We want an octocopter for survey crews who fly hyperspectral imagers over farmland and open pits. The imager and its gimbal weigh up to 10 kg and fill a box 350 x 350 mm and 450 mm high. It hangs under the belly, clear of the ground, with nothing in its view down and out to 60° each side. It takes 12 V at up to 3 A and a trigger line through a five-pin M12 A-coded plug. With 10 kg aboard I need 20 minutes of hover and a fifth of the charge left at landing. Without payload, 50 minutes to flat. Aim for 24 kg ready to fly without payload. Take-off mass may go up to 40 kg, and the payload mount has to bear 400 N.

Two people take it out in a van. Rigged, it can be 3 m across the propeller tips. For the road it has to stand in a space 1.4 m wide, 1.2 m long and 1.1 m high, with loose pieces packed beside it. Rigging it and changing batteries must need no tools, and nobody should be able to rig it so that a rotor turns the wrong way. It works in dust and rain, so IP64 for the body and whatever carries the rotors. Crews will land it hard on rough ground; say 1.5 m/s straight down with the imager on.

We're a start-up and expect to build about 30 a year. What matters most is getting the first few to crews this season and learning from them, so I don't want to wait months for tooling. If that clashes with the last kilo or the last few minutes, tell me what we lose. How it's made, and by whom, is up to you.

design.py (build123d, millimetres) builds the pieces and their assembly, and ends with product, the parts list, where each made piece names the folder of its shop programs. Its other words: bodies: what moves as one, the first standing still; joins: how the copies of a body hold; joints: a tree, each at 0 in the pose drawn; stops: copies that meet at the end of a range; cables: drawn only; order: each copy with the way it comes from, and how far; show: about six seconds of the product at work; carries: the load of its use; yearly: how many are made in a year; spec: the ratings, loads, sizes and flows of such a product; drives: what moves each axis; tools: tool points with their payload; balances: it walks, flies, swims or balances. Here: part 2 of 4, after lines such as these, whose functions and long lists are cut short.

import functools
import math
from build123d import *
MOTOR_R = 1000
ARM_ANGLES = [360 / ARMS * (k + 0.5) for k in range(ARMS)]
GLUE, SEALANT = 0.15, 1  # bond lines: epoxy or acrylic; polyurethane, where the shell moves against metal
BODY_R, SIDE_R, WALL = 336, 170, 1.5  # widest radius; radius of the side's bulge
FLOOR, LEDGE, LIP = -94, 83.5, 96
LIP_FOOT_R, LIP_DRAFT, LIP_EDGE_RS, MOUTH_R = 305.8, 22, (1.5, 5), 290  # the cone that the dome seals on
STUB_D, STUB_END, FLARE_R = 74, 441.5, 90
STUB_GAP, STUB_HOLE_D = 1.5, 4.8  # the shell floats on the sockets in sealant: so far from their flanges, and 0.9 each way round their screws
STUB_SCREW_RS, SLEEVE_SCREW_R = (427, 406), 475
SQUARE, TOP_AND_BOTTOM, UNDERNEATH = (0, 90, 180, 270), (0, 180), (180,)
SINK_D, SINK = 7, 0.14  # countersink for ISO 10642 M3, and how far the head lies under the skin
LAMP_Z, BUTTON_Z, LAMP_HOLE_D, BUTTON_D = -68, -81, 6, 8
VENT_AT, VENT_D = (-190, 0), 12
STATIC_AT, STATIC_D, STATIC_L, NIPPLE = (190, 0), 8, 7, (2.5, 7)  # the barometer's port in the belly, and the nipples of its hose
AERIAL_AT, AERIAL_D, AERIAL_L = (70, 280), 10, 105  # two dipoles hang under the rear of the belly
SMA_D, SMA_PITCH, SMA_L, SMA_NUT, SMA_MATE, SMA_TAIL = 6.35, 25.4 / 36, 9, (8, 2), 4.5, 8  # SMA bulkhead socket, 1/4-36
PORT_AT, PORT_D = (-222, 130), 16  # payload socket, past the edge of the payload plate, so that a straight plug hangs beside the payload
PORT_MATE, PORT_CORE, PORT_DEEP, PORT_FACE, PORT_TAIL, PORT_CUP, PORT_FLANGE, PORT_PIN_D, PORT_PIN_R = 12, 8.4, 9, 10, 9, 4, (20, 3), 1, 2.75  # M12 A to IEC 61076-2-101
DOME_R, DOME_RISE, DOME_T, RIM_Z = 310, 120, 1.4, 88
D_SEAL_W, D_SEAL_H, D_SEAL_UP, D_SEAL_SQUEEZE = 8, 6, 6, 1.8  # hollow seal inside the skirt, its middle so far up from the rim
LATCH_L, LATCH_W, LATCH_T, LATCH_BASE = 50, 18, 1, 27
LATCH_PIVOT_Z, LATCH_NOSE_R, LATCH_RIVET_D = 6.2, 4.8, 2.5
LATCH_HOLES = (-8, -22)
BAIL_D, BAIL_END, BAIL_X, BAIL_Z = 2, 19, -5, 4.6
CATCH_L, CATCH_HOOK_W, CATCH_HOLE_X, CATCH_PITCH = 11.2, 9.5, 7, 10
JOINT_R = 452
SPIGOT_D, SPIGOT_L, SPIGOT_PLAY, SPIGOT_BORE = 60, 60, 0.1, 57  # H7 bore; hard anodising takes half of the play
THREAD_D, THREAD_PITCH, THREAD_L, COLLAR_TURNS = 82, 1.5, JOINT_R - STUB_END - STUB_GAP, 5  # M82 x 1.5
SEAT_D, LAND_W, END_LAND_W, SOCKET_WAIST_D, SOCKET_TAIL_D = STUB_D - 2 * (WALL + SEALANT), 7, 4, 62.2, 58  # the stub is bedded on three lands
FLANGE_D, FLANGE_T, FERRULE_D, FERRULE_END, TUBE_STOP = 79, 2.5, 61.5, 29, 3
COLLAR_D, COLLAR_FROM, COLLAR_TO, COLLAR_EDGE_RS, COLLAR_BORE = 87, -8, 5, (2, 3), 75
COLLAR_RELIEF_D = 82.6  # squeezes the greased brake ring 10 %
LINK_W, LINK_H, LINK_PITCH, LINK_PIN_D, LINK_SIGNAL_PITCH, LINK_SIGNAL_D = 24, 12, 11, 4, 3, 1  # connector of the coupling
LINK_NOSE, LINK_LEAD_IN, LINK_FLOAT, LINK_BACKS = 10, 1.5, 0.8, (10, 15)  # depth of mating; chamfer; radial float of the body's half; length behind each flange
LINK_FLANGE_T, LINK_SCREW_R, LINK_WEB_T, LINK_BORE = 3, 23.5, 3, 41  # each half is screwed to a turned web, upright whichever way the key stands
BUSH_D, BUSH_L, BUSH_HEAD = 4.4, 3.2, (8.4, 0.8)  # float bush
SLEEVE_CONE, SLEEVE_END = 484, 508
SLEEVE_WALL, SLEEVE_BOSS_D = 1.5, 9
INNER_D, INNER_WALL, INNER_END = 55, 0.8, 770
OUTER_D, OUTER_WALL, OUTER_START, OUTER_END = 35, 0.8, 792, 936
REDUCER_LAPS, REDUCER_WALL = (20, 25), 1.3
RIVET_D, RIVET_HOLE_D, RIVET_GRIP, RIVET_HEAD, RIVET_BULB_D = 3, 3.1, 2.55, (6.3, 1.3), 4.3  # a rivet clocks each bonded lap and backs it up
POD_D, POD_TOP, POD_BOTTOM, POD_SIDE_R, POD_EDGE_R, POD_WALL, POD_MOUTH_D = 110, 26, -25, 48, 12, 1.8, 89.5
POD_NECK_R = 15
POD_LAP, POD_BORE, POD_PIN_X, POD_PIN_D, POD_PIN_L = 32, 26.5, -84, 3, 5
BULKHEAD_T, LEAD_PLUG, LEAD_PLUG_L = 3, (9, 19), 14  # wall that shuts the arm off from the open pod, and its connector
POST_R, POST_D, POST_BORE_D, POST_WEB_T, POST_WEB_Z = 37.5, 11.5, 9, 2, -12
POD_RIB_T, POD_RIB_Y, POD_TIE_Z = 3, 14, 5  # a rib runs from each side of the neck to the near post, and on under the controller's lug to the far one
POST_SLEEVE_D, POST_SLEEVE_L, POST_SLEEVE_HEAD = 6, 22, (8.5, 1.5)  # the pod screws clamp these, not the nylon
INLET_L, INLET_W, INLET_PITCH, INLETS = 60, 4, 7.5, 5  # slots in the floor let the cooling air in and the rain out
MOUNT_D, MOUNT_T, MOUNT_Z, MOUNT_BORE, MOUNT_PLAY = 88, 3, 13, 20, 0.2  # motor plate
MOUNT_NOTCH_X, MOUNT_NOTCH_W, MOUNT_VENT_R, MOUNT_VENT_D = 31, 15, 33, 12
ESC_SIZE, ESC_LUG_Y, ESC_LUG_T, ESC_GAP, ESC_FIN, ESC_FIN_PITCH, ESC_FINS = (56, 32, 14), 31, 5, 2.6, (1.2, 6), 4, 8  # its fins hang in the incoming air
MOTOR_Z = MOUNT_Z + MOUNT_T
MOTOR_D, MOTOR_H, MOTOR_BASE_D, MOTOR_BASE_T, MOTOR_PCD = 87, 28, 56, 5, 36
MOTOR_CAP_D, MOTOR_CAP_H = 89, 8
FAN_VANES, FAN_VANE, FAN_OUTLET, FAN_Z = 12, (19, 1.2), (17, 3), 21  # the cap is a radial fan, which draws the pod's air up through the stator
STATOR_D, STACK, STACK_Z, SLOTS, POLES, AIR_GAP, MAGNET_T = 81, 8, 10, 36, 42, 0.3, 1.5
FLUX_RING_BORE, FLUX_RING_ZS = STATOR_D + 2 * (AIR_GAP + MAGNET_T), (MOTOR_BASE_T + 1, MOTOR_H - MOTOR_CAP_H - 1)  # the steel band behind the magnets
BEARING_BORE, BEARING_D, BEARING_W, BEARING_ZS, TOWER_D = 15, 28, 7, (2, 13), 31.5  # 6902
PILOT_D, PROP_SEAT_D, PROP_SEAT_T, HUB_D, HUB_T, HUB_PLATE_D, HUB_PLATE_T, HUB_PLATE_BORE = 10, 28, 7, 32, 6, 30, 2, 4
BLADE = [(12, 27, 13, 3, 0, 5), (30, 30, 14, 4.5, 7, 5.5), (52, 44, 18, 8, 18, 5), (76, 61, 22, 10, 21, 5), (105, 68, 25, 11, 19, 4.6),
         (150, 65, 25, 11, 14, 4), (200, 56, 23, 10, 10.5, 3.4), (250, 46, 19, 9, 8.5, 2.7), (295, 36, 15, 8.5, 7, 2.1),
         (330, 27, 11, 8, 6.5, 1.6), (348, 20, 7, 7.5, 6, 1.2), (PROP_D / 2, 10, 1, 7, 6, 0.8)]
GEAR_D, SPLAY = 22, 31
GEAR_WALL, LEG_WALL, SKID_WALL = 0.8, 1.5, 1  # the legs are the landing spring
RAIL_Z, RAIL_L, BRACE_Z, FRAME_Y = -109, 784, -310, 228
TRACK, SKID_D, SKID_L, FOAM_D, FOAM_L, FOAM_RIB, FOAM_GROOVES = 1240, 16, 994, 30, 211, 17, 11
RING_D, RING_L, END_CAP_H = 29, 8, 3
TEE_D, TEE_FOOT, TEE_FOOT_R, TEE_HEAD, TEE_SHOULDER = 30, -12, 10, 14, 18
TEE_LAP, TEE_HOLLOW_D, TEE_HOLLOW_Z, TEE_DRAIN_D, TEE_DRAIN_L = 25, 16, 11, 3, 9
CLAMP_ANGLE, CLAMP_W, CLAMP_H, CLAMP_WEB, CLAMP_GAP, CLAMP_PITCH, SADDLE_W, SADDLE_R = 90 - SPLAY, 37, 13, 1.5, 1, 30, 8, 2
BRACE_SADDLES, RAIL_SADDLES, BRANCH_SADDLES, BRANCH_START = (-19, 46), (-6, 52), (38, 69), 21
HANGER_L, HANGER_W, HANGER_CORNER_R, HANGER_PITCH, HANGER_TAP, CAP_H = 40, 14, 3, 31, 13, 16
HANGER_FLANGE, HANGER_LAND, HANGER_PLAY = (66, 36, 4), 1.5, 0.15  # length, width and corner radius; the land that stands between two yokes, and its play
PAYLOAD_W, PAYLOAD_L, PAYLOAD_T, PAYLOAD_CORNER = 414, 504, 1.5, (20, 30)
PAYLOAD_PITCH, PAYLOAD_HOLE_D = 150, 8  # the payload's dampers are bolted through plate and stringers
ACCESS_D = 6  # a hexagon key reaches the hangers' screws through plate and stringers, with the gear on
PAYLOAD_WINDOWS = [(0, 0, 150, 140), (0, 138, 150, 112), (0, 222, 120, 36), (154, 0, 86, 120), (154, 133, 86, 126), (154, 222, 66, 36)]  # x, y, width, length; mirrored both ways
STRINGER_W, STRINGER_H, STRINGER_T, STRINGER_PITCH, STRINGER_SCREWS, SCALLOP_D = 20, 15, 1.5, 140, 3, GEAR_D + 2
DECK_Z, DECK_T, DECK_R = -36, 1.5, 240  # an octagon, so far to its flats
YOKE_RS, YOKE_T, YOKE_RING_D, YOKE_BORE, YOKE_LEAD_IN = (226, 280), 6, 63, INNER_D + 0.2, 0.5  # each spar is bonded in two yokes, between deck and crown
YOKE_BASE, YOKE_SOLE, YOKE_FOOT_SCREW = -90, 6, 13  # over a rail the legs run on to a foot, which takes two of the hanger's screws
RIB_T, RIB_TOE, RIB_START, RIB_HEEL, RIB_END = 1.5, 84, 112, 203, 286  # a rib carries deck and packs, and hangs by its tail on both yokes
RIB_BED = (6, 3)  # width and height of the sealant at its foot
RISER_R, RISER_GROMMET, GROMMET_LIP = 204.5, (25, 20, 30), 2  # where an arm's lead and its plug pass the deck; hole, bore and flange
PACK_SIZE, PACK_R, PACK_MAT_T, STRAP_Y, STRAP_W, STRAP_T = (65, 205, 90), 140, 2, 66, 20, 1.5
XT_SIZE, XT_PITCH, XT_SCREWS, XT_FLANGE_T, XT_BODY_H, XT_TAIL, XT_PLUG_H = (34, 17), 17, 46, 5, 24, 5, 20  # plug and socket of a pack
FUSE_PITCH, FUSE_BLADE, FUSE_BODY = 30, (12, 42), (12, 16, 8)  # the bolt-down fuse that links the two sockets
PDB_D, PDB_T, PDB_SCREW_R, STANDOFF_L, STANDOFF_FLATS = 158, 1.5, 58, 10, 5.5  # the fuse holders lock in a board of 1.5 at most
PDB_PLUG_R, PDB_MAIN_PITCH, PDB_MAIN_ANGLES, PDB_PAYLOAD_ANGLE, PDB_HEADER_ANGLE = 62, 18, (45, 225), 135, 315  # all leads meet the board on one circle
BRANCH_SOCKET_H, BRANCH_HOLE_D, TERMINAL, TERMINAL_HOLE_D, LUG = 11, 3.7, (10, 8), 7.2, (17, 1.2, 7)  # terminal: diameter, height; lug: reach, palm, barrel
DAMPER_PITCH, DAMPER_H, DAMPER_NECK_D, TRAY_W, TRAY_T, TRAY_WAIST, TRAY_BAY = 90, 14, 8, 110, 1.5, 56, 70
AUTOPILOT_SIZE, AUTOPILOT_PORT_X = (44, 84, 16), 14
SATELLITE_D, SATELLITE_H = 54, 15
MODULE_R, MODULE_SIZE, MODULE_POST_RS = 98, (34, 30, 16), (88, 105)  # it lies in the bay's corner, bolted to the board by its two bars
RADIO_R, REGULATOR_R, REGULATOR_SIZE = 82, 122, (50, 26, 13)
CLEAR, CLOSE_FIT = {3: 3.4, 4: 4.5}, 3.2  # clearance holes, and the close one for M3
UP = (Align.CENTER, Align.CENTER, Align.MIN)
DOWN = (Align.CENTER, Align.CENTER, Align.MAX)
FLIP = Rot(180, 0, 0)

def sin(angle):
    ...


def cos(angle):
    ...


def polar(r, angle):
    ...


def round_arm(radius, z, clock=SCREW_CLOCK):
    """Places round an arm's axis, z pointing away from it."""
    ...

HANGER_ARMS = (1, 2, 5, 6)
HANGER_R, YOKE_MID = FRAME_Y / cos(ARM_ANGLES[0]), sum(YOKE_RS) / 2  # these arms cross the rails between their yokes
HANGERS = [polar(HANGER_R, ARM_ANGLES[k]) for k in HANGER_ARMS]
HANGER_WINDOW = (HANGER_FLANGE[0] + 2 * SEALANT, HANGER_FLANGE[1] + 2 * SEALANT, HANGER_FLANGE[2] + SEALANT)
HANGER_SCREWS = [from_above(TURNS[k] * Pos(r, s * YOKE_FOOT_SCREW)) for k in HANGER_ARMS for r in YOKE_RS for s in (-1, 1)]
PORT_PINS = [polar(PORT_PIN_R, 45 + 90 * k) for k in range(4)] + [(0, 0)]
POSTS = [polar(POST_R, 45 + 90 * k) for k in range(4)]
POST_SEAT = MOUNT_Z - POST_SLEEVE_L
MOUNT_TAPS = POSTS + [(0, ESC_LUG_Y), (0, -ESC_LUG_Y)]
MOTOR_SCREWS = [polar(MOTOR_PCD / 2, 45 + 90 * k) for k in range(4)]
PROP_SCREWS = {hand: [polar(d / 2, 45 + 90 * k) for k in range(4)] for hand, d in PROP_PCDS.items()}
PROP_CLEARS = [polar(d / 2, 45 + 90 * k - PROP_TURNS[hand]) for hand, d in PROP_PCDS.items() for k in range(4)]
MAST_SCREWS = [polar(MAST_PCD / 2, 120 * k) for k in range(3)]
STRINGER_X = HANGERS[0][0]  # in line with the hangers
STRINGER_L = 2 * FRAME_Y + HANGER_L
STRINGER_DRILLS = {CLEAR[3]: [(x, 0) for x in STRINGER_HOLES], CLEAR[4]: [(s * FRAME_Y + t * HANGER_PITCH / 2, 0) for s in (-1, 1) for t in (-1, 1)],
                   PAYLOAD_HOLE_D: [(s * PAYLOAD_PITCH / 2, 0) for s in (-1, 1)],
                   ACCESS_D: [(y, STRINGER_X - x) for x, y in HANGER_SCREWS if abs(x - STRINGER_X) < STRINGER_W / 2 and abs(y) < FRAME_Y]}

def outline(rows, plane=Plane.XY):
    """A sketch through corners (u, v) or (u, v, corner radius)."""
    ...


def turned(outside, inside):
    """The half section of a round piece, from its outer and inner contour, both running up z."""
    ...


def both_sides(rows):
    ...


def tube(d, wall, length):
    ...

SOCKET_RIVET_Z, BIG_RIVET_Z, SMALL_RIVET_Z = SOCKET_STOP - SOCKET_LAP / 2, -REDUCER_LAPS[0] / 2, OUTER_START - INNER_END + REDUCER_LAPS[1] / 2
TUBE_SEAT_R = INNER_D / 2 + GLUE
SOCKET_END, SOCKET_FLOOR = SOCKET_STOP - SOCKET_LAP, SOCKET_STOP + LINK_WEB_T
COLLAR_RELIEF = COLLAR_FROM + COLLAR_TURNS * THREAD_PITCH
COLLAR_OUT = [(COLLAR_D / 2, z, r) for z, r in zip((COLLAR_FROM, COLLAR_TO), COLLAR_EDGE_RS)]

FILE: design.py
COLLAR_IN = [(THREAD_D / 2, COLLAR_FROM), (THREAD_D / 2, COLLAR_RELIEF), (COLLAR_RELIEF_D / 2, COLLAR_RELIEF), (COLLAR_RELIEF_D / 2, FLANGE_T), (COLLAR_BORE / 2, FLANGE_T), (COLLAR_BORE / 2, COLLAR_TO)]


def make_collar():
    with BuildPart() as collar:
        revolve(turned(COLLAR_OUT, COLLAR_IN), Axis.Z)
    return collar.part


# ================================================================ Arm
def make_root_sleeve():
    cone, end, bore = SLEEVE_CONE - JOINT_R, SLEEVE_END - JOINT_R, FERRULE_D / 2 + GLUE
    skin = STUB_D / 2 - SLEEVE_WALL
    outside = [(STUB_D / 2, FLANGE_T), (STUB_D / 2, cone, 4), (TUBE_SEAT_R + 0.8, end)]
    inside = [(bore, FLANGE_T), (bore, FLANGE_T + 2), (skin, FLANGE_T + 2), (skin, cone - 0.5), (TUBE_SEAT_R, end - 3), (TUBE_SEAT_R, end)]
    with BuildPart() as sleeve:
        revolve(turned(outside, inside), Axis.Z)
        with Locations(*round_arm(skin + 0.5, SLEEVE_SCREW_R - JOINT_R)):
            Cylinder(SLEEVE_BOSS_D / 2, skin + 0.5 - TUBE_SEAT_R, align=DOWN)
        Cylinder(bore, 2 * FERRULE_END, mode=Mode.SUBTRACT)
        with Locations(*round_arm(STUB_D / 2, SLEEVE_SCREW_R - JOINT_R)):
            CounterSinkHole(CLEAR[3] / 2, SINK_D / 2, 8, 90)
    return sleeve.part


REDUCER_CONE = OUTER_START - INNER_END
BIG_LAP_R, SMALL_LAP_R = INNER_D / 2 - INNER_WALL - GLUE, OUTER_D / 2 - OUTER_WALL - GLUE
REDUCER_END = REDUCER_CONE + REDUCER_LAPS[1]
REDUCER_OUT = [(BIG_LAP_R - 0.5, -REDUCER_LAPS[0]), (BIG_LAP_R, 1 - REDUCER_LAPS[0]), (BIG_LAP_R, 0), (INNER_D / 2, 0), (INNER_D / 2, 1), (OUTER_D / 2, REDUCER_CONE),
               (SMALL_LAP_R, REDUCER_CONE), (SMALL_LAP_R, REDUCER_END - 1), (SMALL_LAP_R - 0.5, REDUCER_END)]
REDUCER_IN = [(BIG_LAP_R - REDUCER_WALL, -REDUCER_LAPS[0]), (BIG_LAP_R - REDUCER_WALL, 1), (SMALL_LAP_R - REDUCER_WALL, REDUCER_CONE), (SMALL_LAP_R - REDUCER_WALL, REDUCER_END)]
REDUCER_RIVETS = round_arm(INNER_D / 2, BIG_RIVET_Z, UNDERNEATH) + round_arm(OUTER_D / 2, SMALL_RIVET_Z, UNDERNEATH)  # in line: they keep the motor upright


def make_reducer():
    with BuildPart() as reducer:
        revolve(turned(REDUCER_OUT, REDUCER_IN), Axis.Z)
        with Locations(*REDUCER_RIVETS):
            Hole(RIVET_HOLE_D / 2, 4)
    return reducer.part


def bowl(wall, top):
    """The pod's round body, set in by wall."""
    low = POD_BOTTOM + wall
    side = [(POD_D / 2 - POD_SIDE_R + math.sqrt((POD_SIDE_R - wall) ** 2 - z**2), z) for z in (low, 0, top)]
    with BuildSketch(Plane.XZ) as section:
        with BuildLine():
            ThreePointArc(*side)
            Polyline(side[2], (0, top), (0, low), side[0])
        make_face()
        fillet(section.vertices().sort_by_distance(side[0])[0], POD_EDGE_R - wall)
    return section.sketch


def make_pod():
    neck = OUTER_END - MOTOR_R
    web = [(POST_R, POST_WEB_Z), (POD_D / 2 - 2.5, POST_WEB_Z), (POD_D / 2 - 1, 0), (POD_D / 2 - 3.5, MOTOR_Z), (MOUNT_D / 2 + 4 * MOUNT_PLAY, MOTOR_Z),
           (MOUNT_D / 2 + MOUNT_PLAY, MOUNT_Z), (POST_R, MOUNT_Z)]
    root, post = Vector(-POD_D / 2, POD_RIB_Y), Vector(POSTS[1])
    with BuildPart() as ribs:
        with BuildSketch(Plane.XY.offset(POD_BOTTOM)):
            SlotCenterPoint((root + post) / 2, post, POD_RIB_T)
        extrude(amount=MOUNT_Z - POD_BOTTOM)
        with Locations((0, post.Y, POD_BOTTOM)):
            Box(-2 * post.X, POST_WEB_T, POD_TIE_Z - POD_BOTTOM, align=UP)
        revolve(bowl(POD_WALL / 2, POD_TOP), Axis.Z, mode=Mode.INTERSECT)
        mirror(about=Plane.XZ)
    with BuildPart() as pod:
        revolve(bowl(0, POD_TOP), Axis.Z)
        with BuildSketch(Plane.YZ.offset(neck)):
            Circle(OUTER_D / 2)
        extrude(amount=-neck / 2)
        fillet(pod.edges().filter_by(GeomType.BSPLINE), POD_NECK_R)
        with BuildSketch(Plane.YZ.offset(neck)):  # the lap that is bonded into the outer tube
            Circle(SMALL_LAP_R)
        extrude(amount=-POD_LAP)
        chamfer(pod.edges().sort_by(Axis.X)[0], 1)
        revolve(bowl(POD_WALL, POD_TOP - POD_WALL), Axis.Z, mode=Mode.SUBTRACT)
        with BuildSketch(Plane.XY.offset(POD_BOTTOM + POD_WALL / 2)):
            with Locations(*POSTS):
                Circle(POST_D / 2)
        extrude(amount=MOUNT_Z - POD_BOTTOM - POD_WALL / 2)
        for k in range(4):  # webs tie the posts to the wall, and centre the motor plate
            extrude(outline(web, Plane.XZ.rotated((0, 0, 45 + 90 * k))), amount=POST_WEB_T / 2, both=True)
        add(ribs.part)  # they carry the motor's moment into the neck, so that it doesn't nod on the thin wall
        with Locations((0, 0, POD_TOP)):
            Cylinder(POD_MOUTH_D / 2, 3 * POD_WALL, mode=Mode.SUBTRACT)
        with BuildSketch(Plane.YZ.offset(neck - POD_LAP)):
            Circle(POD_BORE / 2)
        extrude(amount=POD_LAP, mode=Mode.SUBTRACT)
        with BuildSketch(Plane.YZ.offset(neck + BULKHEAD_T)):
            Circle(POD_BORE / 2)
        extrude(amount=-neck / 2, mode=Mode.SUBTRACT)
        with BuildSketch(Plane.YZ.offset(neck)):  # the socket for the controller's leads is potted in here
            RectangleRounded(LEAD_PLUG[1] + 0.6, LEAD_PLUG[0] + 0.6, 2)
        extrude(amount=BULKHEAD_T, mode=Mode.SUBTRACT)
        with Locations(*[Pos(x, y, POD_BOTTOM) * FLIP for x, y in POSTS]):
            CounterBoreHole(POST_SLEEVE_D / 2 + GLUE, POST_BORE_D / 2, POST_SEAT + POST_SLEEVE_HEAD[1] + GLUE - POD_BOTTOM, MOUNT_Z - POD_BOTTOM)
        with BuildSketch(Plane.XY.offset(POD_BOTTOM)):
            with GridLocations(0, INLET_PITCH, 1, INLETS):
                SlotOverall(INLET_L, INLET_W)
        extrude(amount=POD_WALL, mode=Mode.SUBTRACT)
        with Locations((POD_PIN_X, 0, -OUTER_D / 2)):
            Hole(CLOSE_FIT / 2, OUTER_D / 2)  # a pin clocks the pod to the tube
    return pod.part


def make_motor_plate():
    with BuildPart() as plate:
        with BuildSketch():
            Circle(MOUNT_D / 2)
            Circle(MOUNT_BORE / 2, mode=Mode.SUBTRACT)
            with Locations((MOUNT_NOTCH_X, 0)):
                RectangleRounded(MOUNT_D / 2, MOUNT_NOTCH_W, 3, align=(Align.MIN, Align.CENTER), mode=Mode.SUBTRACT)  # phase leads
            with PolarLocations(MOUNT_VENT_R, 6, 67.5, 270):
                Circle(MOUNT_VENT_D / 2, mode=Mode.SUBTRACT)
            with Locations(*MOTOR_SCREWS):
                Circle(CLEAR[4] / 2, mode=Mode.SUBTRACT)
        extrude(amount=MOUNT_T)
        with Locations(*MOUNT_TAPS):
            Hole(3 / 2)  # M3
    return plate.part


POST_SLEEVE_OUT = [(POST_SLEEVE_HEAD[0] / 2, 0), (POST_SLEEVE_HEAD[0] / 2, POST_SLEEVE_HEAD[1]), (POST_SLEEVE_D / 2, POST_SLEEVE_HEAD[1]),
                   (POST_SLEEVE_D / 2, POST_SLEEVE_L - 0.3), (POST_SLEEVE_D / 2 - 0.3, POST_SLEEVE_L)]


def make_post_sleeve():
    with BuildPart() as sleeve:
        revolve(turned(POST_SLEEVE_OUT, [(CLOSE_FIT / 2, 0), (CLOSE_FIT / 2, POST_SLEEVE_L)]), Axis.Z)
    return sleeve.part


PROP_SEAT_OUT = [(PROP_SEAT_D / 2 - 0.3, 0), (PROP_SEAT_D / 2, 0.3), (PROP_SEAT_D / 2, PROP_SEAT_T - 0.3), (PROP_SEAT_D / 2 - 0.3, PROP_SEAT_T)]
PROP_SEAT_IN = [(PILOT_D / 2, 0), (PILOT_D / 2, PROP_SEAT_T)]


def make_propeller_seat():
    with BuildPart() as seat:
        revolve(turned(PROP_SEAT_OUT, PROP_SEAT_IN), Axis.Z)
        with Locations(*PROP_CLEARS):
            Hole(CLOSE_FIT / 2)
    return seat.part


def make_hub_plate():
    with BuildPart() as plate:
        with BuildSketch():
            Circle(HUB_PLATE_D / 2)
            Circle(HUB_PLATE_BORE / 2, mode=Mode.SUBTRACT)
            with Locations(*PROP_CLEARS):
                Circle(CLOSE_FIT / 2, mode=Mode.SUBTRACT)
        extrude(amount=HUB_PLATE_T)
    return plate.part


# ================================================================ Landing gear
def clamp_plan(through, hand):
    """A clamp half: its web's corners, and (x, y, angle) of its four saddles. The through tube lies along x."""
    half, x0, x1, reach = CLAMP_W / 2, through[0] - SADDLE_W / 2, through[1] + SADDLE_W / 2, BRANCH_SADDLES[1] + SADDLE_W / 2
    crotch = [half * (cos(CLAMP_ANGLE) + s) / sin(CLAMP_ANGLE) for s in (1, -1)]
    tips = [(reach * cos(CLAMP_ANGLE) + s * half * sin(CLAMP_ANGLE), reach * sin(CLAMP_ANGLE) - s * half * cos(CLAMP_ANGLE), 2) for s in (1, -1)]
    heel = [(crotch[1], half, 4.5), (x0, half, 2)] if crotch[1] - x0 > 5 else [(x0, half + (x0 - crotch[1]) * sin(CLAMP_ANGLE) / cos(CLAMP_ANGLE), 2)]
    corners = [(x0, -half, 2), (x1, -half, 2), (x1, half, 2), (crotch[0], half, 4.5), *tips, *heel]
    saddles = [(x, 0, 0) for x in through] + [(*polar(t, CLAMP_ANGLE), CLAMP_ANGLE) for t in BRANCH_SADDLES]
    return [(x, hand * y, r) for x, y, r in corners][::hand], [(x, hand * y, hand * a) for x, y, a in saddles]


def clamp_screws(through, hand=1):
    return [(x - s * CLAMP_PITCH / 2 * sin(a), y + s * CLAMP_PITCH / 2 * cos(a)) for x, y, a in clamp_plan(through, hand)[1] for s in (-1, 1)]


def clamp_half(through, hand):
    corners, saddles = clamp_plan(through, 1)
    places = [Pos(x, y, 0) * Rot(0, 0, a) for x, y, a in saddles]
    with BuildPart() as half:
        extrude(outline(corners, Plane.XY.offset(-CLAMP_H)), amount=CLAMP_WEB)
        with BuildSketch(Plane.XY.offset(CLAMP_WEB - CLAMP_H)):
            with Locations(*places):
                RectangleRounded(SADDLE_W, CLAMP_W, SADDLE_R)
        extrude(amount=CLAMP_H - CLAMP_WEB - CLAMP_GAP / 2)
        with Locations(*places):
            Cylinder(GEAR_D / 2, SADDLE_W + 2, rotation=(0, 90, 0), mode=Mode.SUBTRACT)
        with Locations(*clamp_screws(through)):
            Hole(CLEAR[3] / 2 if hand > 0 else 3 / 2)  # the right half is tapped M3
        if hand < 0:
            mirror(about=Plane.XZ, mode=Mode.REPLACE)
    return half.part


def make_rail_clamp_left():
    return clamp_half(RAIL_SADDLES, 1)


def make_rail_clamp_right():
    return clamp_half(RAIL_SADDLES, -1)


def make_brace_clamp_left():
    return clamp_half(BRACE_SADDLES, 1)


def make_brace_clamp_right():
    return clamp_half(BRACE_SADDLES, -1)


def saddle_block(height, screw_d, screw_depth):
    """Half of a rail hanger; the rail lies along x through the origin."""
    with BuildPart() as block:
        with BuildSketch(Plane.XY.offset(-height)):
            RectangleRounded(HANGER_W, HANGER_L, HANGER_CORNER_R)
        extrude(amount=height - CLAMP_GAP / 2)
        Cylinder(GEAR_D / 2, HANGER_W + 2, rotation=(0, 90, 0), mode=Mode.SUBTRACT)
        with GridLocations(0, HANGER_PITCH, 1, 2):
            Hole(screw_d / 2, screw_depth)
    return block.part


HANGER_ANGLE = ARM_ANGLES[HANGER_ARMS[0]]  # of the rail, against the arm above it
HANGER_NECK, HANGER_SEAT = FLOOR - RAIL_Z, YOKE_BASE - RAIL_Z  # from the rail's axis to the two faces of the flange
HANGER_MID, HANGER_LAND_L = YOKE_MID - HANGER_R, YOKE_RS[1] - YOKE_RS[0] - YOKE_T - 2 * HANGER_PLAY
HANGER_HOLES = [(r - HANGER_R, s * YOKE_FOOT_SCREW) for r in YOKE_RS for s in (-1, 1)]


def hanger(hand):
    """Its flange lies along the arm, which is x, in a window of the floor. It is screwed to the feet of two yokes, metal on metal, and the land between them clocks it."""
    with BuildPart() as block:
        with Locations(Rot(0, 0, HANGER_ANGLE)):
            add(saddle_block(HANGER_NECK, 4, HANGER_TAP))  # M4
        with BuildSketch(Plane.XY.offset(-HANGER_SEAT)):
            with Locations((HANGER_MID, 0)):
                RectangleRounded(*HANGER_FLANGE)
        extrude(amount=HANGER_SEAT - HANGER_NECK)
        with Locations((HANGER_MID, 0, -HANGER_SEAT)):
            Box(HANGER_LAND_L, HANGER_FLANGE[1], HANGER_LAND, align=DOWN)
        chamfer(block.edges().group_by(Axis.Z)[0].filter_by(Axis.Y), HANGER_LAND / 3)  # lead-in
        with Locations(*HANGER_HOLES):
            Hole(CLEAR[3] / 2)
        if hand < 0:
            mirror(about=Plane.XZ, mode=Mode.REPLACE)
    return block.part


def make_hanger_right():
    return hanger(1)


def make_hanger_left():
    return hanger(-1)


def make_hanger_cap():
    return saddle_block(CAP_H, CLEAR[4], CAP_H)


def make_payload_plate():
    x, y, (cx, cy) = PAYLOAD_W / 2, PAYLOAD_L / 2, PAYLOAD_CORNER
    with BuildPart() as plate:
        with BuildSketch():
            add(outline(both_sides([(x - cx, -y, 6), (x, cy - y, 6), (x, y - cy, 6), (x - cx, y, 6)])))
            for at_x, at_y, width, length in PAYLOAD_WINDOWS:
                with GridLocations(2 * at_x, 2 * at_y, 2 if at_x else 1, 2 if at_y else 1):
                    RectangleRounded(width, length, 15, mode=Mode.SUBTRACT)
            with GridLocations(2 * STRINGER_X, PAYLOAD_PITCH, 2, 2):
                Circle(PAYLOAD_HOLE_D / 2, mode=Mode.SUBTRACT)
            with GridLocations(2 * STRINGER_X, STRINGER_PITCH, 2, STRINGER_SCREWS):
                Circle(CLEAR[3] / 2, mode=Mode.SUBTRACT)
            with Locations(*HANGERS), GridLocations(0, HANGER_PITCH, 1, 2):
                Circle(CLEAR[4] / 2, mode=Mode.SUBTRACT)
            with Locations(*HANGER_SCREWS):
                Circle(ACCESS_D / 2, mode=Mode.SUBTRACT)
        extrude(amount=PAYLOAD_T)
    return plate.part


def make_stringer():
    """A channel along x that carries the payload from rail to rail; the hanger caps stand in its ends."""
    with BuildPart() as stringer:
        with BuildSketch(Plane.YZ):
            Rectangle(STRINGER_W, STRINGER_H, align=(Align.CENTER, Align.MIN))
            with Locations((0, STRINGER_T)):
                Rectangle(STRINGER_W - 2 * STRINGER_T, STRINGER_H, align=(Align.CENTER, Align.MIN), mode=Mode.SUBTRACT)
        extrude(amount=STRINGER_L / 2, both=True)
        with Locations((0, 0, STRINGER_T + CAP_H)), GridLocations(2 * FRAME_Y, 0, 2, 1):
            Cylinder(SCALLOP_D / 2, STRINGER_W, rotation=(90, 0, 0), mode=Mode.SUBTRACT)  # clears the rails
        for d, places in STRINGER_DRILLS.items():
            with Locations(*places):
                Hole(d / 2)
    return stringer.part


TEE_SPIGOT_R, TEE_END = GEAR_D / 2 - LEG_WALL - GLUE, TEE_SHOULDER + TEE_LAP
TEE_OUT = [(TEE_D / 2, TEE_FOOT, TEE_FOOT_R), (TEE_D / 2, TEE_HEAD), (GEAR_D / 2, TEE_SHOULDER), (TEE_SPIGOT_R, TEE_SHOULDER), (TEE_SPIGOT_R, TEE_END - 1), (TEE_SPIGOT_R - 0.5, TEE_END)]
TEE_IN = [(0, TEE_FOOT), (0, TEE_HOLLOW_Z), (TEE_HOLLOW_D / 2, TEE_HOLLOW_Z), (TEE_HOLLOW_D / 2, TEE_END)]
TEE_BORE = SKID_D + 0.2
TEE_CROSS, TEE_TAP = Pos(0, -TEE_D / 2, 0) * Rot(90, 0, 0), Pos(TEE_D / 2, 0, 0) * Rot(0, 90, 0)
TEE_DRAIN = Pos(-TEE_D / 2, 0, TEE_HOLLOW_Z + 1) * Rot(0, -90, 0)  # on the low side: lets the rain out of the leg


def make_skid_tee():
    with BuildPart() as tee:
        revolve(Rot(0, 0, 45) * turned(TEE_OUT, TEE_IN), Axis.Z)
        with Locations(TEE_CROSS):
            Hole(TEE_BORE / 2, TEE_D)
        with Locations(TEE_DRAIN):
            Hole(TEE_DRAIN_D / 2, TEE_DRAIN_L)
        with Locations(TEE_TAP):
            Hole(4 / 2, TEE_D / 2)  # M4
    return tee.part


RING_OUT = [(RING_D / 2 - 1, 0), (RING_D / 2, 1), (RING_D / 2, RING_L - 1), (RING_D / 2 - 1, RING_L)]
RING_IN = [(TEE_BORE / 2, 0), (TEE_BORE / 2, RING_L)]


def make_skid_ring():
    with BuildPart() as ring:
        revolve(turned(RING_OUT, RING_IN), Axis.Z)
    return ring.part


# ================================================================ Bought units
def make_foam_sleeve():
    with BuildPart() as sleeve:
        add(tube(FOAM_D, (FOAM_D - SKID_D) / 2, FOAM_L))
        with Locations(*[(0, 0, FOAM_L - FOAM_RIB * k) for k in range(1, FOAM_GROOVES + 1)]):
            Torus(FOAM_D / 2 + 1, 2, mode=Mode.SUBTRACT)
    return sleeve.part


def end_cap(d, wall):
    """A rubber plug whose four ribs are squeezed in a tube's bore."""
    bore = d / 2 - wall
    with BuildPart() as cap:
        Cylinder(d / 2, END_CAP_H, align=UP)
        fillet(cap.edges().sort_by(Axis.Z)[-1], 1.2)
        Cylinder(bore - 1.2, 11, align=DOWN)
        with Locations(*[(0, 0, -2.4 * k) for k in range(1, 5)]):
            Cylinder(bore + 0.25, 0.9, align=UP)
        Cylinder(bore - 2.8, 11, align=DOWN, mode=Mode.SUBTRACT)
    return cap.part

def grommet(hole, bore, flange):
    with BuildPart() as ring:
        with Locations((0, 0, GROMMET_LIP / 2), (0, 0, -DECK_T - GROMMET_LIP / 2)):
            Cylinder(flange / 2, GROMMET_LIP)
        fillet(ring.edges(), 0.4 * GROMMET_LIP)
        Cylinder(hole / 2, DECK_T, align=DOWN)  # the groove that the sheet sits in
        Hole(bore / 2)
        fillet(ring.edges().filter_by(GeomType.CIRCLE).filter_by(lambda e: abs(e.radius - bore / 2) < 0.01), 0.2 * GROMMET_LIP)
    return ring.part


def make_standoff():
    with BuildPart() as standoff:
        Cylinder(0.59 * STANDOFF_FLATS, STANDOFF_L, align=UP)
        chamfer(standoff.edges().filter_by(GeomType.CIRCLE), 0.08 * STANDOFF_FLATS)
        with BuildSketch():
            RegularPolygon(STANDOFF_FLATS / 2, 6, major_radius=False, rotation=30)
        extrude(amount=STANDOFF_L, mode=Mode.INTERSECT)
        Hole(3 / 2)  # M3
    return standoff.part


def make_dome_seal():
    """In the dome's axes. Its back is stuck to the skirt, and the lip squeezes its crown."""
    back = Vector(DOME_R - DOME_T / cos(LIP_DRAFT) - D_SEAL_UP * sin(LIP_DRAFT), D_SEAL_UP * cos(LIP_DRAFT))
    with BuildPart() as seal:
        with BuildSketch(Plane.XZ):
            with Locations(Pos(back) * Rot(0, 0, 90 + LIP_DRAFT) * Pos(0, -D_SEAL_SQUEEZE / 2)):
                add(outline(both_sides([(D_SEAL_W / 2, 0, D_SEAL_H / 4), (D_SEAL_W / 2, D_SEAL_H, 0.45 * D_SEAL_W)])))
        revolve(axis=Axis.Z)
    return seal.part


def make_rib_bed():
    """Sealant, as it cures round the foot of a rib."""
    with BuildPart() as bed:
        with BuildSketch(Plane.YZ.offset(RIB_TOE)):
            Trapezoid(*RIB_BED, 60, align=(Align.CENTER, Align.MIN))
            with Locations((0, SEALANT)):
                Rectangle(RIB_T, RIB_BED[1], align=(Align.CENTER, Align.MIN), mode=Mode.SUBTRACT)
        extrude(amount=RIB_HEEL - RIB_TOE)
    return bed.part


def make_hanger_bed():
    """Sealant, as it cures between a hanger and its window in the floor."""
    with BuildPart() as bed:
        with BuildSketch():
            RectangleRounded(*HANGER_WINDOW)
            RectangleRounded(*HANGER_FLANGE, mode=Mode.SUBTRACT)
        extrude(amount=WALL)
    return bed.part


def make_land_bed():
    """Sealant, as it cures between a stub and a land of its socket."""
    with BuildPart() as bed:
        with Locations((0, 0, -LAND_W / 2)):
            add(tube(SEAT_D + 2 * SEALANT, SEALANT, LAND_W))
        with Locations(*round_arm(STUB_D / 2, 0)):
            Hole(CLOSE_FIT / 2, 2 * (WALL + SEALANT))
    return bed.part


def make_stub_bed():
    """Sealant, as it cures between the end of a stub and the flange of its socket."""
    start, end = -THREAD_L - END_LAND_W, -THREAD_L - STUB_GAP
    outside = [(SEAT_D / 2 + SEALANT, start), (SEAT_D / 2 + SEALANT, end), (STUB_D / 2, end), (STUB_D / 2, -THREAD_L)]
    with BuildPart() as bed:
        revolve(turned(outside, [(SEAT_D / 2, start), (SEAT_D / 2, -THREAD_L)]), Axis.Z)
    return bed.part


def aerofoil(r, chord, lead, height, twist, thick):
    """A cambered blade section at radius r, its nose toward +y."""
    camber = 0.035 * chord * min(twist / 6, 1)
    stations = (1, 0.8, 0.55, 0.3, 0.12, 0.03)
    depth = lambda s: thick * 1.3 * math.sqrt(s) * (1 - s) + 0.2 * s
    curve = [(s, side * depth(s) + camber * 4 * s * (1 - s)) for side, run in ((1, (*stations, 0)), (-1, stations[::-1])) for s in run]
    points = [(r, lead - s * chord * cos(twist) - h * sin(twist), height - s * chord * sin(twist) + h * cos(twist)) for s, h in curve]
    return Face(Wire([Edge.make_spline(points, parameters=list(range(len(points)))), Edge.make_line(points[-1], points[0])]))


def propeller(hand):
    with BuildPart() as blade:
        loft([aerofoil(*row) for row in BLADE])
    with BuildPart() as piece:
        Cylinder(HUB_D / 2, HUB_T, align=UP)
        with PolarLocations(0, 2):
            add(blade.part)
        Hole(PILOT_D / 2)
        with Locations(*PROP_SCREWS[hand]):
            Hole(CLOSE_FIT / 2)
        if hand < 0:
            mirror(about=Plane.XZ, mode=Mode.REPLACE)
    return piece.part


def make_propeller_ccw():
    return propeller(1)


def make_propeller_cw():
    return propeller(-1)


def make_motor_base():
    low, top = BEARING_ZS[0] + BEARING_W, BEARING_ZS[1] + BEARING_W
    outside = [(MOTOR_BASE_D / 2, 0), (MOTOR_BASE_D / 2, MOTOR_BASE_T), (TOWER_D / 2, MOTOR_BASE_T), (TOWER_D / 2, top)]
    inside = [(BEARING_D / 2, 0), (BEARING_D / 2, low), (BEARING_D / 2 - 1.2, low), (BEARING_D / 2 - 1.2, BEARING_ZS[1]), (BEARING_D / 2, BEARING_ZS[1]), (BEARING_D / 2, top)]
    with BuildPart() as base:
        revolve(turned(outside, inside), Axis.Z)
        with Locations(*MOTOR_SCREWS):
            Hole(4 / 2, MOTOR_BASE_T + 1)  # M4
    return base.part


def make_motor_stator():
    with BuildPart() as stack:
        with BuildSketch(Plane.XY.offset(STACK_Z)):
            Circle(STATOR_D / 2 - 12.5)
            with PolarLocations(STATOR_D / 2 - 7, SLOTS):
                Rectangle(12, 2)
            with PolarLocations(STATOR_D / 2 - 0.6, SLOTS):
                Rectangle(1, 5.4)
            Circle(TOWER_D / 2, mode=Mode.SUBTRACT)
            with PolarLocations(21.5, 6):
                Circle(4, mode=Mode.SUBTRACT)
        extrude(amount=STACK)
    return stack.part


def make_motor_windings():
    with BuildPart() as coils:
        with Locations((0, 0, STACK_Z + STACK / 2)), PolarLocations(STATOR_D / 2 - 6.7, SLOTS):
            Box(10, 4.8, STACK + 5)
            Box(11, 2.04, STACK + 0.04, mode=Mode.SUBTRACT)
        with Locations((0, 0, STACK_Z - 3)):
            add(tube(STATOR_D - 19, 3, 2))  # the leads between the coils
    return coils.part


def make_motor_magnets():
    """The magnets in their steel flux ring, which hangs under the aluminium cap as the skirt of the bell."""
    with BuildPart() as magnets:
        with Locations((0, 0, FLUX_RING_ZS[0])):
            add(tube(MOTOR_D, (MOTOR_D - FLUX_RING_BORE) / 2, FLUX_RING_ZS[1] - FLUX_RING_ZS[0]))
        with Locations((0, 0, STACK_Z - 1)):
            add(tube(FLUX_RING_BORE, MAGNET_T, STACK + 2))
        with Locations((0, 0, STACK_Z + STACK / 2)), PolarLocations(STATOR_D / 2 + AIR_GAP, POLES):
            Box(2 * MAGNET_T - 0.6, 1, STACK + 2, mode=Mode.SUBTRACT)
    return magnets.part


def motor_bell(hand):
    ring, top, shaft, pilot = FLUX_RING_BORE / 2, BEARING_ZS[1] + BEARING_W, BEARING_BORE / 2, PILOT_D / 2 - 0.02
    tip, skirt = MOTOR_H + PROP_SEAT_T + HUB_T - 1, FLUX_RING_ZS[1]
    section = [(0, 0.5), (shaft, 0.5), (shaft, top), (shaft + 1.5, top), (shaft + 1.5, top + 1), (14, top + 1), (16, MOTOR_H - 2), (ring, MOTOR_H - 4), (ring, skirt), (MOTOR_D / 2, skirt),
               (MOTOR_CAP_D / 2, MOTOR_H - MOTOR_CAP_H), (MOTOR_CAP_D / 2, MOTOR_H - 1.5, 2), (18, MOTOR_H),
               (pilot, MOTOR_H), (pilot, tip - 0.5), (pilot - 0.5, tip), (0, tip)]
    with BuildPart() as bell:
        revolve(outline(section, Plane.XZ), Axis.Z)
        with Locations((0, 0, FAN_Z)):
            with PolarLocations(ring, FAN_VANES):
                Box(MOTOR_CAP_D / 8, *FAN_OUTLET, align=UP, mode=Mode.SUBTRACT)
            with PolarLocations(ring + 1 - FAN_VANE[0] / 2, FAN_VANES, 180 / FAN_VANES):
                Box(*FAN_VANE, MOTOR_H - 2 - FAN_Z, align=UP)
        with Locations((0, 0, MOTOR_H)), Locations(*PROP_SCREWS[hand]):
            Hole(3 / 2, 6.3)  # M3
    return bell.part


def make_motor_bell_cw():
    return motor_bell(-1)


def make_motor_bell_ccw():
    return motor_bell(1)


def make_motor_retainer():
    with BuildPart() as ring:
        with Locations((0, 0, BEARING_ZS[0] - 1.2)):
            add(tube(BEARING_BORE + 3.6, 1.8, 1.2))
    return ring.part


def make_bearing_inner():
    return tube(19.2, (19.2 - BEARING_BORE) / 2, BEARING_W)


def make_bearing_outer():
    with BuildPart() as ring:
        add(tube(BEARING_D, (BEARING_D - 19.3) / 2, BEARING_W))
        with Locations((0, 0, 0), (0, 0, BEARING_W)):
            Cylinder(BEARING_D / 2 - 2, 0.6, mode=Mode.SUBTRACT)  # seals
    return ring.part


def make_speed_controller():
    with BuildPart() as esc:
        with Locations((0, 0, -ESC_GAP)):
            Box(*ESC_SIZE, align=DOWN)
        fillet(esc.edges().filter_by(Axis.Z), 3)
        with Locations((0, 0, -ESC_GAP - ESC_SIZE[2])), GridLocations(0, ESC_FIN_PITCH, 1, ESC_FINS):
            Box(ESC_SIZE[0] - 6, *ESC_FIN, align=DOWN)
        with BuildSketch(Plane.XY.offset(-ESC_LUG_T)):
            SlotCenterToCenter(2 * ESC_LUG_Y, 9, rotation=90)
            Rectangle(ESC_SIZE[0], ESC_SIZE[1] - 4, mode=Mode.SUBTRACT)
        extrude(amount=ESC_LUG_T)
        with GridLocations(0, 2 * ESC_LUG_Y, 1, 2):
            Hole(CLEAR[3] / 2)
    return esc.part


def link_nose(play):
    """The keyed outline of the coupling's connector."""
    x, y = LINK_H / 2 - 1.5 + play, LINK_W / 2 - 1.5 + play
    return outline([(-x, -y), (x, -y), (x, y - 2), (x - 2, y), (-x, y)])


def link_half(back, ear_d, hole_d):
    """The flange stands on z = 0, with the housing behind it."""
    with BuildPart() as half:
        with BuildSketch(Plane.XY.offset(LINK_FLANGE_T)):
            RectangleRounded(LINK_H, LINK_W, 1.2)
        extrude(amount=-LINK_FLANGE_T - back)
        with BuildSketch():
            SlotCenterToCenter(2 * LINK_SCREW_R, ear_d, rotation=90)
        extrude(amount=LINK_FLANGE_T)
        with GridLocations(0, 2 * LINK_SCREW_R, 1, 2):
            Hole(hole_d / 2)
    return half.part


LINK_CONTACTS = [((0, s * LINK_PITCH / 2), LINK_PIN_D) for s in (-1, 1)] + [((s * LINK_SIGNAL_PITCH / 2, 0), LINK_SIGNAL_D) for s in (-1, 1)]


def make_link_female():
    tip = -SPIGOT_L - LINK_FLANGE_T + LINK_NOSE - SOCKET_FLOOR
    with BuildPart() as link:
        add(link_half(LINK_BACKS[0], BUSH_HEAD[0] + LINK_FLOAT, BUSH_D + 2 * LINK_FLOAT))
        extrude(link_nose(0), amount=tip)
        chamfer(link.faces().sort_by(Axis.Z)[-1].edges(), LINK_LEAD_IN)
        for at, d in LINK_CONTACTS:
            with Locations((*at, tip)):
                CounterSinkHole(d / 2, d / 2 + 0.3, LINK_NOSE, 90)
    return link.part


def make_float_bush():
    with BuildPart() as bush:
        Cylinder(BUSH_D / 2, BUSH_L, align=UP)
        with Locations((0, 0, BUSH_L)):
            Cylinder(BUSH_HEAD[0] / 2, BUSH_HEAD[1], align=UP)
        Hole(CLOSE_FIT / 2)
    return bush.part


def make_link_male():
    floor = LINK_FLANGE_T - LINK_NOSE - 1  # the nose stops 1 short of it
    with BuildPart() as link:
        add(link_half(LINK_BACKS[1], 7.4, CLOSE_FIT))
        extrude(Pos(0, 0, floor) * FLIP * link_nose(0.15), amount=-2 * LINK_NOSE, mode=Mode.SUBTRACT)
        chamfer(link.faces().sort_by(Axis.Z)[-1].inner_wires().sort_by(SortBy.LENGTH)[-1].edges(), LINK_LEAD_IN / 2)
        for at, d in LINK_CONTACTS:  # the pins stand back, so that the nose finds its way first
            with Locations((*at, floor)):
                Cylinder(d / 2 - 0.02, -floor, align=UP)
        chamfer([e for e in link.edges().filter_by(GeomType.CIRCLE) if abs(e.arc_center.Z) < 0.01 and abs(e.arc_center.Y) < LINK_PITCH], 0.3)
    return link.part


def lead_nose(play):
    """The keyed outline of the controller's connector."""
    x, y = LEAD_PLUG[0] / 2 - 1.2 + play, LEAD_PLUG[1] / 2 - 1.2 + play
    return outline([(-x, -y), (x, -y), (x, y - 2), (x - 2, y), (-x, y)])


def make_lead_socket():
    with BuildPart() as socket:
        with BuildSketch(Plane.XY.offset(3)):
            RectangleRounded(*LEAD_PLUG, 2)
        extrude(amount=-16)
        with BuildSketch():
            RectangleRounded(LEAD_PLUG[0] + 3.5, LEAD_PLUG[1] + 3.5, 3)
        extrude(amount=2)
        extrude(Pos(0, 0, -5.5) * lead_nose(0.02), amount=9, mode=Mode.SUBTRACT)
    return socket.part


def make_branch_socket():
    with BuildPart() as socket:
        with BuildSketch():
            RectangleRounded(*LEAD_PLUG, 2)
        extrude(amount=BRANCH_SOCKET_H)
        extrude(Pos(0, 0, BRANCH_SOCKET_H) * lead_nose(0.02), amount=-8.5, mode=Mode.SUBTRACT)
        with GridLocations(0, LINK_PITCH, 1, 2):
            Cylinder(BRANCH_HOLE_D / 2 - 0.1, PDB_T + 1, align=DOWN)  # solder tails
    return socket.part


def make_main_terminal():
    with BuildPart() as terminal:
        Cylinder(TERMINAL[0] / 2, TERMINAL[1], align=UP)
        Cylinder(TERMINAL_HOLE_D / 2 - 0.1, PDB_T, align=DOWN)
        Hole(5 / 2)  # M5
    return terminal.part


def make_cable_lug():
    reach, palm, barrel = LUG
    with BuildPart() as lug:
        with BuildSketch():
            Circle(TERMINAL[0] / 2)
            Rectangle(reach / 2 + 1, barrel - 2, align=(Align.MIN, Align.CENTER))
            Circle(5.3 / 2, mode=Mode.SUBTRACT)
        extrude(amount=palm)
        with BuildSketch(Plane.YZ.offset(reach)):
            with Locations((0, barrel / 2 - 0.2)):
                Circle(barrel / 2)
        extrude(amount=-reach / 2)
    return lug.part


def make_lead_plug():
    with BuildPart() as plug:
        with BuildSketch():
            RectangleRounded(*LEAD_PLUG, 2)
        extrude(amount=LEAD_PLUG_L)
        extrude(lead_nose(0), amount=-8)
    return plug.part


def make_battery_pack():
    with BuildPart() as pack:
        Box(*PACK_SIZE, align=UP)
        fillet(pack.edges().filter_by(Axis.Y), 4)
    return pack.part


def make_strap():
    girth = DECK_T + PACK_MAT_T + PACK_SIZE[2]
    with BuildPart() as strap:
        with BuildSketch(Plane.XZ):
            with Locations((0, girth / 2 - DECK_T)):
                RectangleRounded(PACK_SIZE[0] + 2 * STRAP_T, girth + 2 * STRAP_T, STRAP_T + 0.5)
                RectangleRounded(PACK_SIZE[0], girth, 0.5, mode=Mode.SUBTRACT)
        extrude(amount=STRAP_W / 2, both=True)
    return strap.part


def xt_nose(play):
    x, y = XT_SIZE[0] / 2 - 1.2 + play, XT_SIZE[1] / 2 - 1.2 + play
    return outline([(-x, -y), (x - 2, -y), (x, 2 - y), (x, y - 2), (x - 2, y), (-x, y)])


XT_TAIL_Z = -XT_BODY_H / 2 - XT_TAIL


def make_pack_socket():
    with BuildPart() as socket:
        Box(*XT_SIZE, XT_BODY_H)
        with BuildSketch():
            SlotOverall(XT_SCREWS + XT_SIZE[1], XT_SIZE[1] + 3)
        extrude(amount=XT_FLANGE_T)
        extrude(Pos(0, 0, 1.5) * xt_nose(0.02), amount=11, mode=Mode.SUBTRACT)
        with GridLocations(XT_SCREWS, 0, 2, 1):
            Hole(CLOSE_FIT / 2)
        with Locations((0, 0, XT_TAIL_Z)), GridLocations(XT_PITCH, 0, 2, 1):
            Cylinder(TERMINAL[0] / 2, XT_TAIL, align=UP)
            Cylinder(5 / 2, TERMINAL[1], align=UP, mode=Mode.SUBTRACT)  # M5
    return socket.part


def make_string_fuse():
    with BuildPart() as fuse:
        with BuildSketch():
            RectangleRounded(*FUSE_BLADE, 2)
            with GridLocations(0, FUSE_PITCH, 1, 2):
                Circle(5.3 / 2, mode=Mode.SUBTRACT)
        extrude(amount=LUG[1])
        with Locations((0, 0, LUG[1] / 2)):
            Box(*FUSE_BODY)
    return fuse.part


def make_pack_plug():
    with BuildPart() as plug:
        Box(*XT_SIZE, XT_PLUG_H, align=UP)
        fillet(plug.edges().filter_by(Axis.Z), 2)
        extrude(xt_nose(0), amount=-10)
    return plug.part


def case(length, width, height):
    with BuildPart() as box:
        Box(length, width, height, align=UP)
        fillet(box.edges().filter_by(Axis.Z), 3)
        chamfer(box.edges().group_by(Axis.Z)[-1], 1)
    return box.part


def make_autopilot():
    with BuildPart() as pilot:
        add(case(*AUTOPILOT_SIZE))
        with Locations((0, 0, AUTOPILOT_SIZE[2])):
            add(case(38, 38, 20))  # the heated block of gyroscopes and accelerometers
        with Locations(Pos(AUTOPILOT_PORT_X, -AUTOPILOT_SIZE[1] / 2, AUTOPILOT_SIZE[2] / 2) * Rot(90, 0, 0)):
            Cylinder(NIPPLE[0] / 2, NIPPLE[1], align=UP)  # of the barometer
    return pilot.part


def make_satellite_unit():
    with BuildPart() as puck:
        Cylinder(SATELLITE_D / 2, SATELLITE_H, align=UP)
        fillet(puck.edges().sort_by(Axis.Z)[-1], 6)
        with Locations(*MAST_SCREWS):
            Hole(3 / 2, 6)  # M3 inserts
    return puck.part


def make_receiver():
    return case(26, 46, 14)


def make_telemetry_radio():
    return case(30, 56, 14)


def make_aerial_socket():
    with BuildPart() as socket:
        with BuildSketch():
            RegularPolygon(SMA_NUT[0] / 2 + 1, 6, major_radius=False)
        extrude(amount=2)
        Cylinder(2.5, SMA_TAIL, align=UP)
        Cylinder(SMA_D / 2, SMA_L, align=DOWN)
    return socket.part


def make_aerial():
    with BuildPart() as aerial:
        Cylinder(AERIAL_D / 2, AERIAL_L, align=UP)
        fillet(aerial.edges().sort_by(Axis.Z)[-1], 0.4 * AERIAL_D)
        Hole(SMA_D / 2, SMA_MATE)
    return aerial.part


MODULE_TOP = STANDOFF_L + PDB_T + TERMINAL[1]  # level with the board's terminals
MODULE_INLETS = [(MODULE_POST_RS[1] - MODULE_R, s * PDB_MAIN_PITCH / 2) for s in (-1, 1)]


def make_power_module():
    with BuildPart() as module:
        add(case(*MODULE_SIZE))
        with GridLocations(0, PDB_MAIN_PITCH, 1, 2), Locations(*[(r - MODULE_R, 0) for r in MODULE_POST_RS]):
            Cylinder(TERMINAL[0] / 2, MODULE_TOP, align=UP)
        with BuildSketch(Plane.XY.offset(MODULE_TOP)):  # two copper bars reach the board
            with GridLocations(0, PDB_MAIN_PITCH, 1, 2):
                with Locations(((PDB_PLUG_R + MODULE_POST_RS[0]) / 2 - MODULE_R, 0)):
                    SlotCenterToCenter(MODULE_POST_RS[0] - PDB_PLUG_R, TERMINAL[0])
                with Locations((PDB_PLUG_R - MODULE_R, 0)):
                    Circle(5.3 / 2, mode=Mode.SUBTRACT)
        extrude(amount=LUG[1])
        with Locations((0, 0, MODULE_TOP)), Locations(*MODULE_INLETS):
            Hole(5 / 2, TERMINAL[1])  # M5
    return module.part


def make_payload_regulator():
    return case(*REGULATOR_SIZE)


def make_damper():
    neck, lip = DAMPER_NECK_D / 2, DAMPER_NECK_D / 2 + 1.5
    outside = [(lip, -DECK_T - 1.5), (lip, -DECK_T), (neck, -DECK_T), (neck, 0), (lip, 0), (neck + 6, DAMPER_H / 2, 6), (lip, DAMPER_H),
               (neck, DAMPER_H), (neck, DAMPER_H + TRAY_T), (lip, DAMPER_H + TRAY_T), (lip, DAMPER_H + TRAY_T + 1.5)]
    with BuildPart() as damper:
        revolve(turned(outside, [(2.5, outside[0][1]), (2.5, 1), (6.5, DAMPER_H / 2), (2.5, DAMPER_H - 1), (2.5, outside[-1][1])]), Axis.Z)
    return damper.part


def panel_fitting(thread, head_d, head_h, length):
    """A threaded barrel down z under a round head."""
    with BuildPart() as fitting:
        Cylinder(head_d / 2, head_h, align=UP)
        chamfer(fitting.edges().sort_by(Axis.Z)[-1], 0.5)
        Cylinder(thread / 2, length, align=DOWN)
    return fitting.part


def make_safety_button():
    with BuildPart() as button:
        add(panel_fitting(BUTTON_D, 10, 1.5, 14))
        Cylinder(2.8, 2.5, align=UP)
    return button.part


def make_vent():
    with BuildPart() as vent:
        add(panel_fitting(VENT_D, 17, 6, 8))
        with Locations((0, 0, 4)):
            Cylinder(3, 12, align=DOWN, mode=Mode.SUBTRACT)  # the membrane lies across this bore
            with PolarLocations(0, 3, 0, 180):
                Box(20, 3, 2, align=DOWN, mode=Mode.SUBTRACT)
    return vent.part


def make_static_port():
    with BuildPart() as port:
        add(panel_fitting(STATIC_D, 12, 4, STATIC_L))
        Cylinder(NIPPLE[0] / 2, STATIC_L + NIPPLE[1], align=DOWN)
        Hole(0.75)  # a sintered filter lies across this bore
    return port.part


def make_payload_socket_shell():
    with BuildPart() as shell:
        with Locations((0, 0, -PORT_TAIL)):
            Cylinder(PORT_D / 2, PORT_TAIL + PORT_FACE, align=UP)
        Cylinder(PORT_FLANGE[0] / 2, PORT_FLANGE[1], align=DOWN)
        chamfer(shell.faces().sort_by(Axis.Z)[-1].edges(), 0.4)
        Hole(PORT_MATE / 2)
    return shell.part


def make_payload_socket_insert():
    with BuildPart() as insert:
        with Locations((0, 0, -PORT_TAIL)):
            Cylinder(PORT_MATE / 2 - 0.03, PORT_TAIL + PORT_FACE - PORT_DEEP, align=UP)
            Cylinder(PORT_CORE / 2, PORT_TAIL + PORT_FACE - 0.5, align=UP)
        with Locations((0, PORT_CORE / 2, PORT_FACE)):
            Box(0.9, 0.7, 2 * PORT_DEEP, mode=Mode.SUBTRACT)  # keyway of coding A
        with Locations(*PORT_PINS):
            Hole(PORT_PIN_D / 2 + 0.23)
    return insert.part


def make_payload_socket_contacts():
    with BuildPart() as contacts:
        with Locations((0, 0, -PORT_TAIL - PORT_CUP)), Locations(*PORT_PINS):
            Cylinder(PORT_PIN_D / 2 + 0.2, PORT_CUP + PORT_TAIL + PORT_FACE - 0.8, align=UP)
            Cylinder(PORT_PIN_D / 2 + 0.02, PORT_CUP - 0.8, align=UP, mode=Mode.SUBTRACT)  # solder cups
        with Locations((0, 0, PORT_FACE - 0.8)), Locations(*PORT_PINS):
            Cylinder(PORT_PIN_D / 2 + 0.02, PORT_DEEP, align=DOWN, mode=Mode.SUBTRACT)
    return contacts.part


def make_payload_socket_cap():
    with BuildPart() as cap:
        add(panel_fitting(PORT_MATE, 15, 5, 7))
        Cylinder(4.5, 7, align=DOWN, mode=Mode.SUBTRACT)
    return cap.part


def make_latch_base():
    lever = LATCH_W - 2 * BAIL_D - 2
    wide, ear = lever - 2 * LATCH_T - 0.3, LATCH_NOSE_R - LATCH_T - 0.3
    with BuildPart() as base:
        with Locations(((ear - LATCH_BASE) / 2, 0, 0)):
            Box(LATCH_BASE + ear, wide, LATCH_T, align=UP)
        fillet(base.edges().filter_by(Axis.Z).group_by(Axis.X)[0], wide / 3)
        with BuildSketch(Plane.XZ):  # two ears carry the pivot
            with Locations((0, LATCH_PIVOT_Z)):
                Circle(ear)
                Rectangle(2 * ear, LATCH_PIVOT_Z, align=(Align.CENTER, Align.MAX))
        extrude(amount=wide / 2, both=True)
        with Locations((0, 0, LATCH_T)):
            Box(3 * ear, wide - 2 * LATCH_T, 20, align=UP, mode=Mode.SUBTRACT)
        with Locations(*[(x, 0) for x in LATCH_HOLES]):
            Hole(CLOSE_FIT / 2)
        with Locations(Pos(0, 0, LATCH_PIVOT_Z) * Rot(90, 0, 0)):
            Cylinder(LATCH_RIVET_D / 2, lever + 1.4)
            with Locations((0, 0, lever / 2 + 0.4), (0, 0, -lever / 2 - 0.4)):
                Cylinder(LATCH_RIVET_D * 0.8, 0.6)
    return base.part


def make_latch_lever():
    wide, top, tail = LATCH_W - 2 * BAIL_D - 2, LATCH_PIVOT_Z + LATCH_NOSE_R, BAIL_END - LATCH_L
    with BuildPart() as lever:
        with BuildSketch(Plane.XZ):  # flanges
            for place, radius in (((0, LATCH_PIVOT_Z), LATCH_NOSE_R), ((BAIL_X, BAIL_Z), BAIL_D / 2 + LATCH_T), ((0.72 * tail, top - LATCH_T), LATCH_T)):
                with Locations(place):
                    Circle(radius)
            make_hull()
        extrude(amount=wide / 2, both=True)
        with Locations((0, 0, top - LATCH_T)):
            Box(2 * LATCH_L, wide - 2 * LATCH_T, 20, align=DOWN, mode=Mode.SUBTRACT)
        with Locations((10, 0, top)):
            Box(20, wide - 2 * LATCH_T, 4 * LATCH_T, mode=Mode.SUBTRACT)
        with BuildSketch(Plane.XZ):  # finger tab
            Polygon((0.7 * tail, top - LATCH_T), (0.85 * tail, top - LATCH_T), (tail, top + LATCH_T), (tail, top + 2 * LATCH_T), (0.85 * tail, top), (0.7 * tail, top), align=None)
        extrude(amount=wide / 2, both=True)
        fillet(lever.edges().filter_by(Axis.Z).group_by(Axis.X)[0], wide / 7)
        for x, z, d in ((0, LATCH_PIVOT_Z, LATCH_RIVET_D), (BAIL_X, BAIL_Z, BAIL_D)):
            with Locations(Pos(x, 0, z) * Rot(90, 0, 0)):
                Hole(d / 2 + 0.05, wide)
    return lever.part


def make_latch_bail():
    y, bar, back = (LATCH_W - BAIL_D) / 2, BAIL_END - BAIL_D / 2, BAIL_X - BAIL_D / 2
    with BuildPart() as bail:
        with BuildLine():
            path = FilletPolyline((back, -y, BAIL_Z), (bar, -y, BAIL_Z), (bar, y, BAIL_Z), (back, y, BAIL_Z), radius=1.3 * BAIL_D)
        with BuildSketch(Plane((back, -y, BAIL_Z), x_dir=(0, 1, 0), z_dir=(1, 0, 0))):
            Circle(BAIL_D / 2)
        sweep(path=path)
        with Locations(*[Pos(BAIL_X, side * y, BAIL_Z) * Rot(90 * side, 0, 0) for side in (-1, 1)]):
            Cylinder(BAIL_D / 2, BAIL_D / 2 + 1 + LATCH_T, align=UP)  # the ends turn in, through the lever's flanges
    return bail.part


def make_catch_plate():
    top = BAIL_Z + 0.75 * BAIL_D
    with BuildPart() as plate:
        with Locations((CATCH_L / 2 + 0.1, 0, 0)):
            Box(CATCH_L - 0.2, LATCH_W, LATCH_T, align=UP)
        fillet(plate.edges().filter_by(Axis.Z), 1.5)
        with BuildSketch(Plane.XZ):  # the hook curls over the bail
            with Locations((BAIL_D, top)):
                Circle(BAIL_D + LATCH_T)
                Circle(BAIL_D, mode=Mode.SUBTRACT)
                Rectangle(10, 10, align=(Align.MAX, Align.MIN), mode=Mode.INTERSECT)
            add(outline([(-LATCH_T, 0, 0.9), (2, 0), (2, LATCH_T), (0, LATCH_T), (0, top), (-LATCH_T, top)]))
        extrude(amount=CATCH_HOOK_W / 2, both=True)
        with Locations((CATCH_HOLE_X, 0)), GridLocations(0, CATCH_PITCH, 1, 2):
            Hole(CLOSE_FIT / 2)
    return plate.part
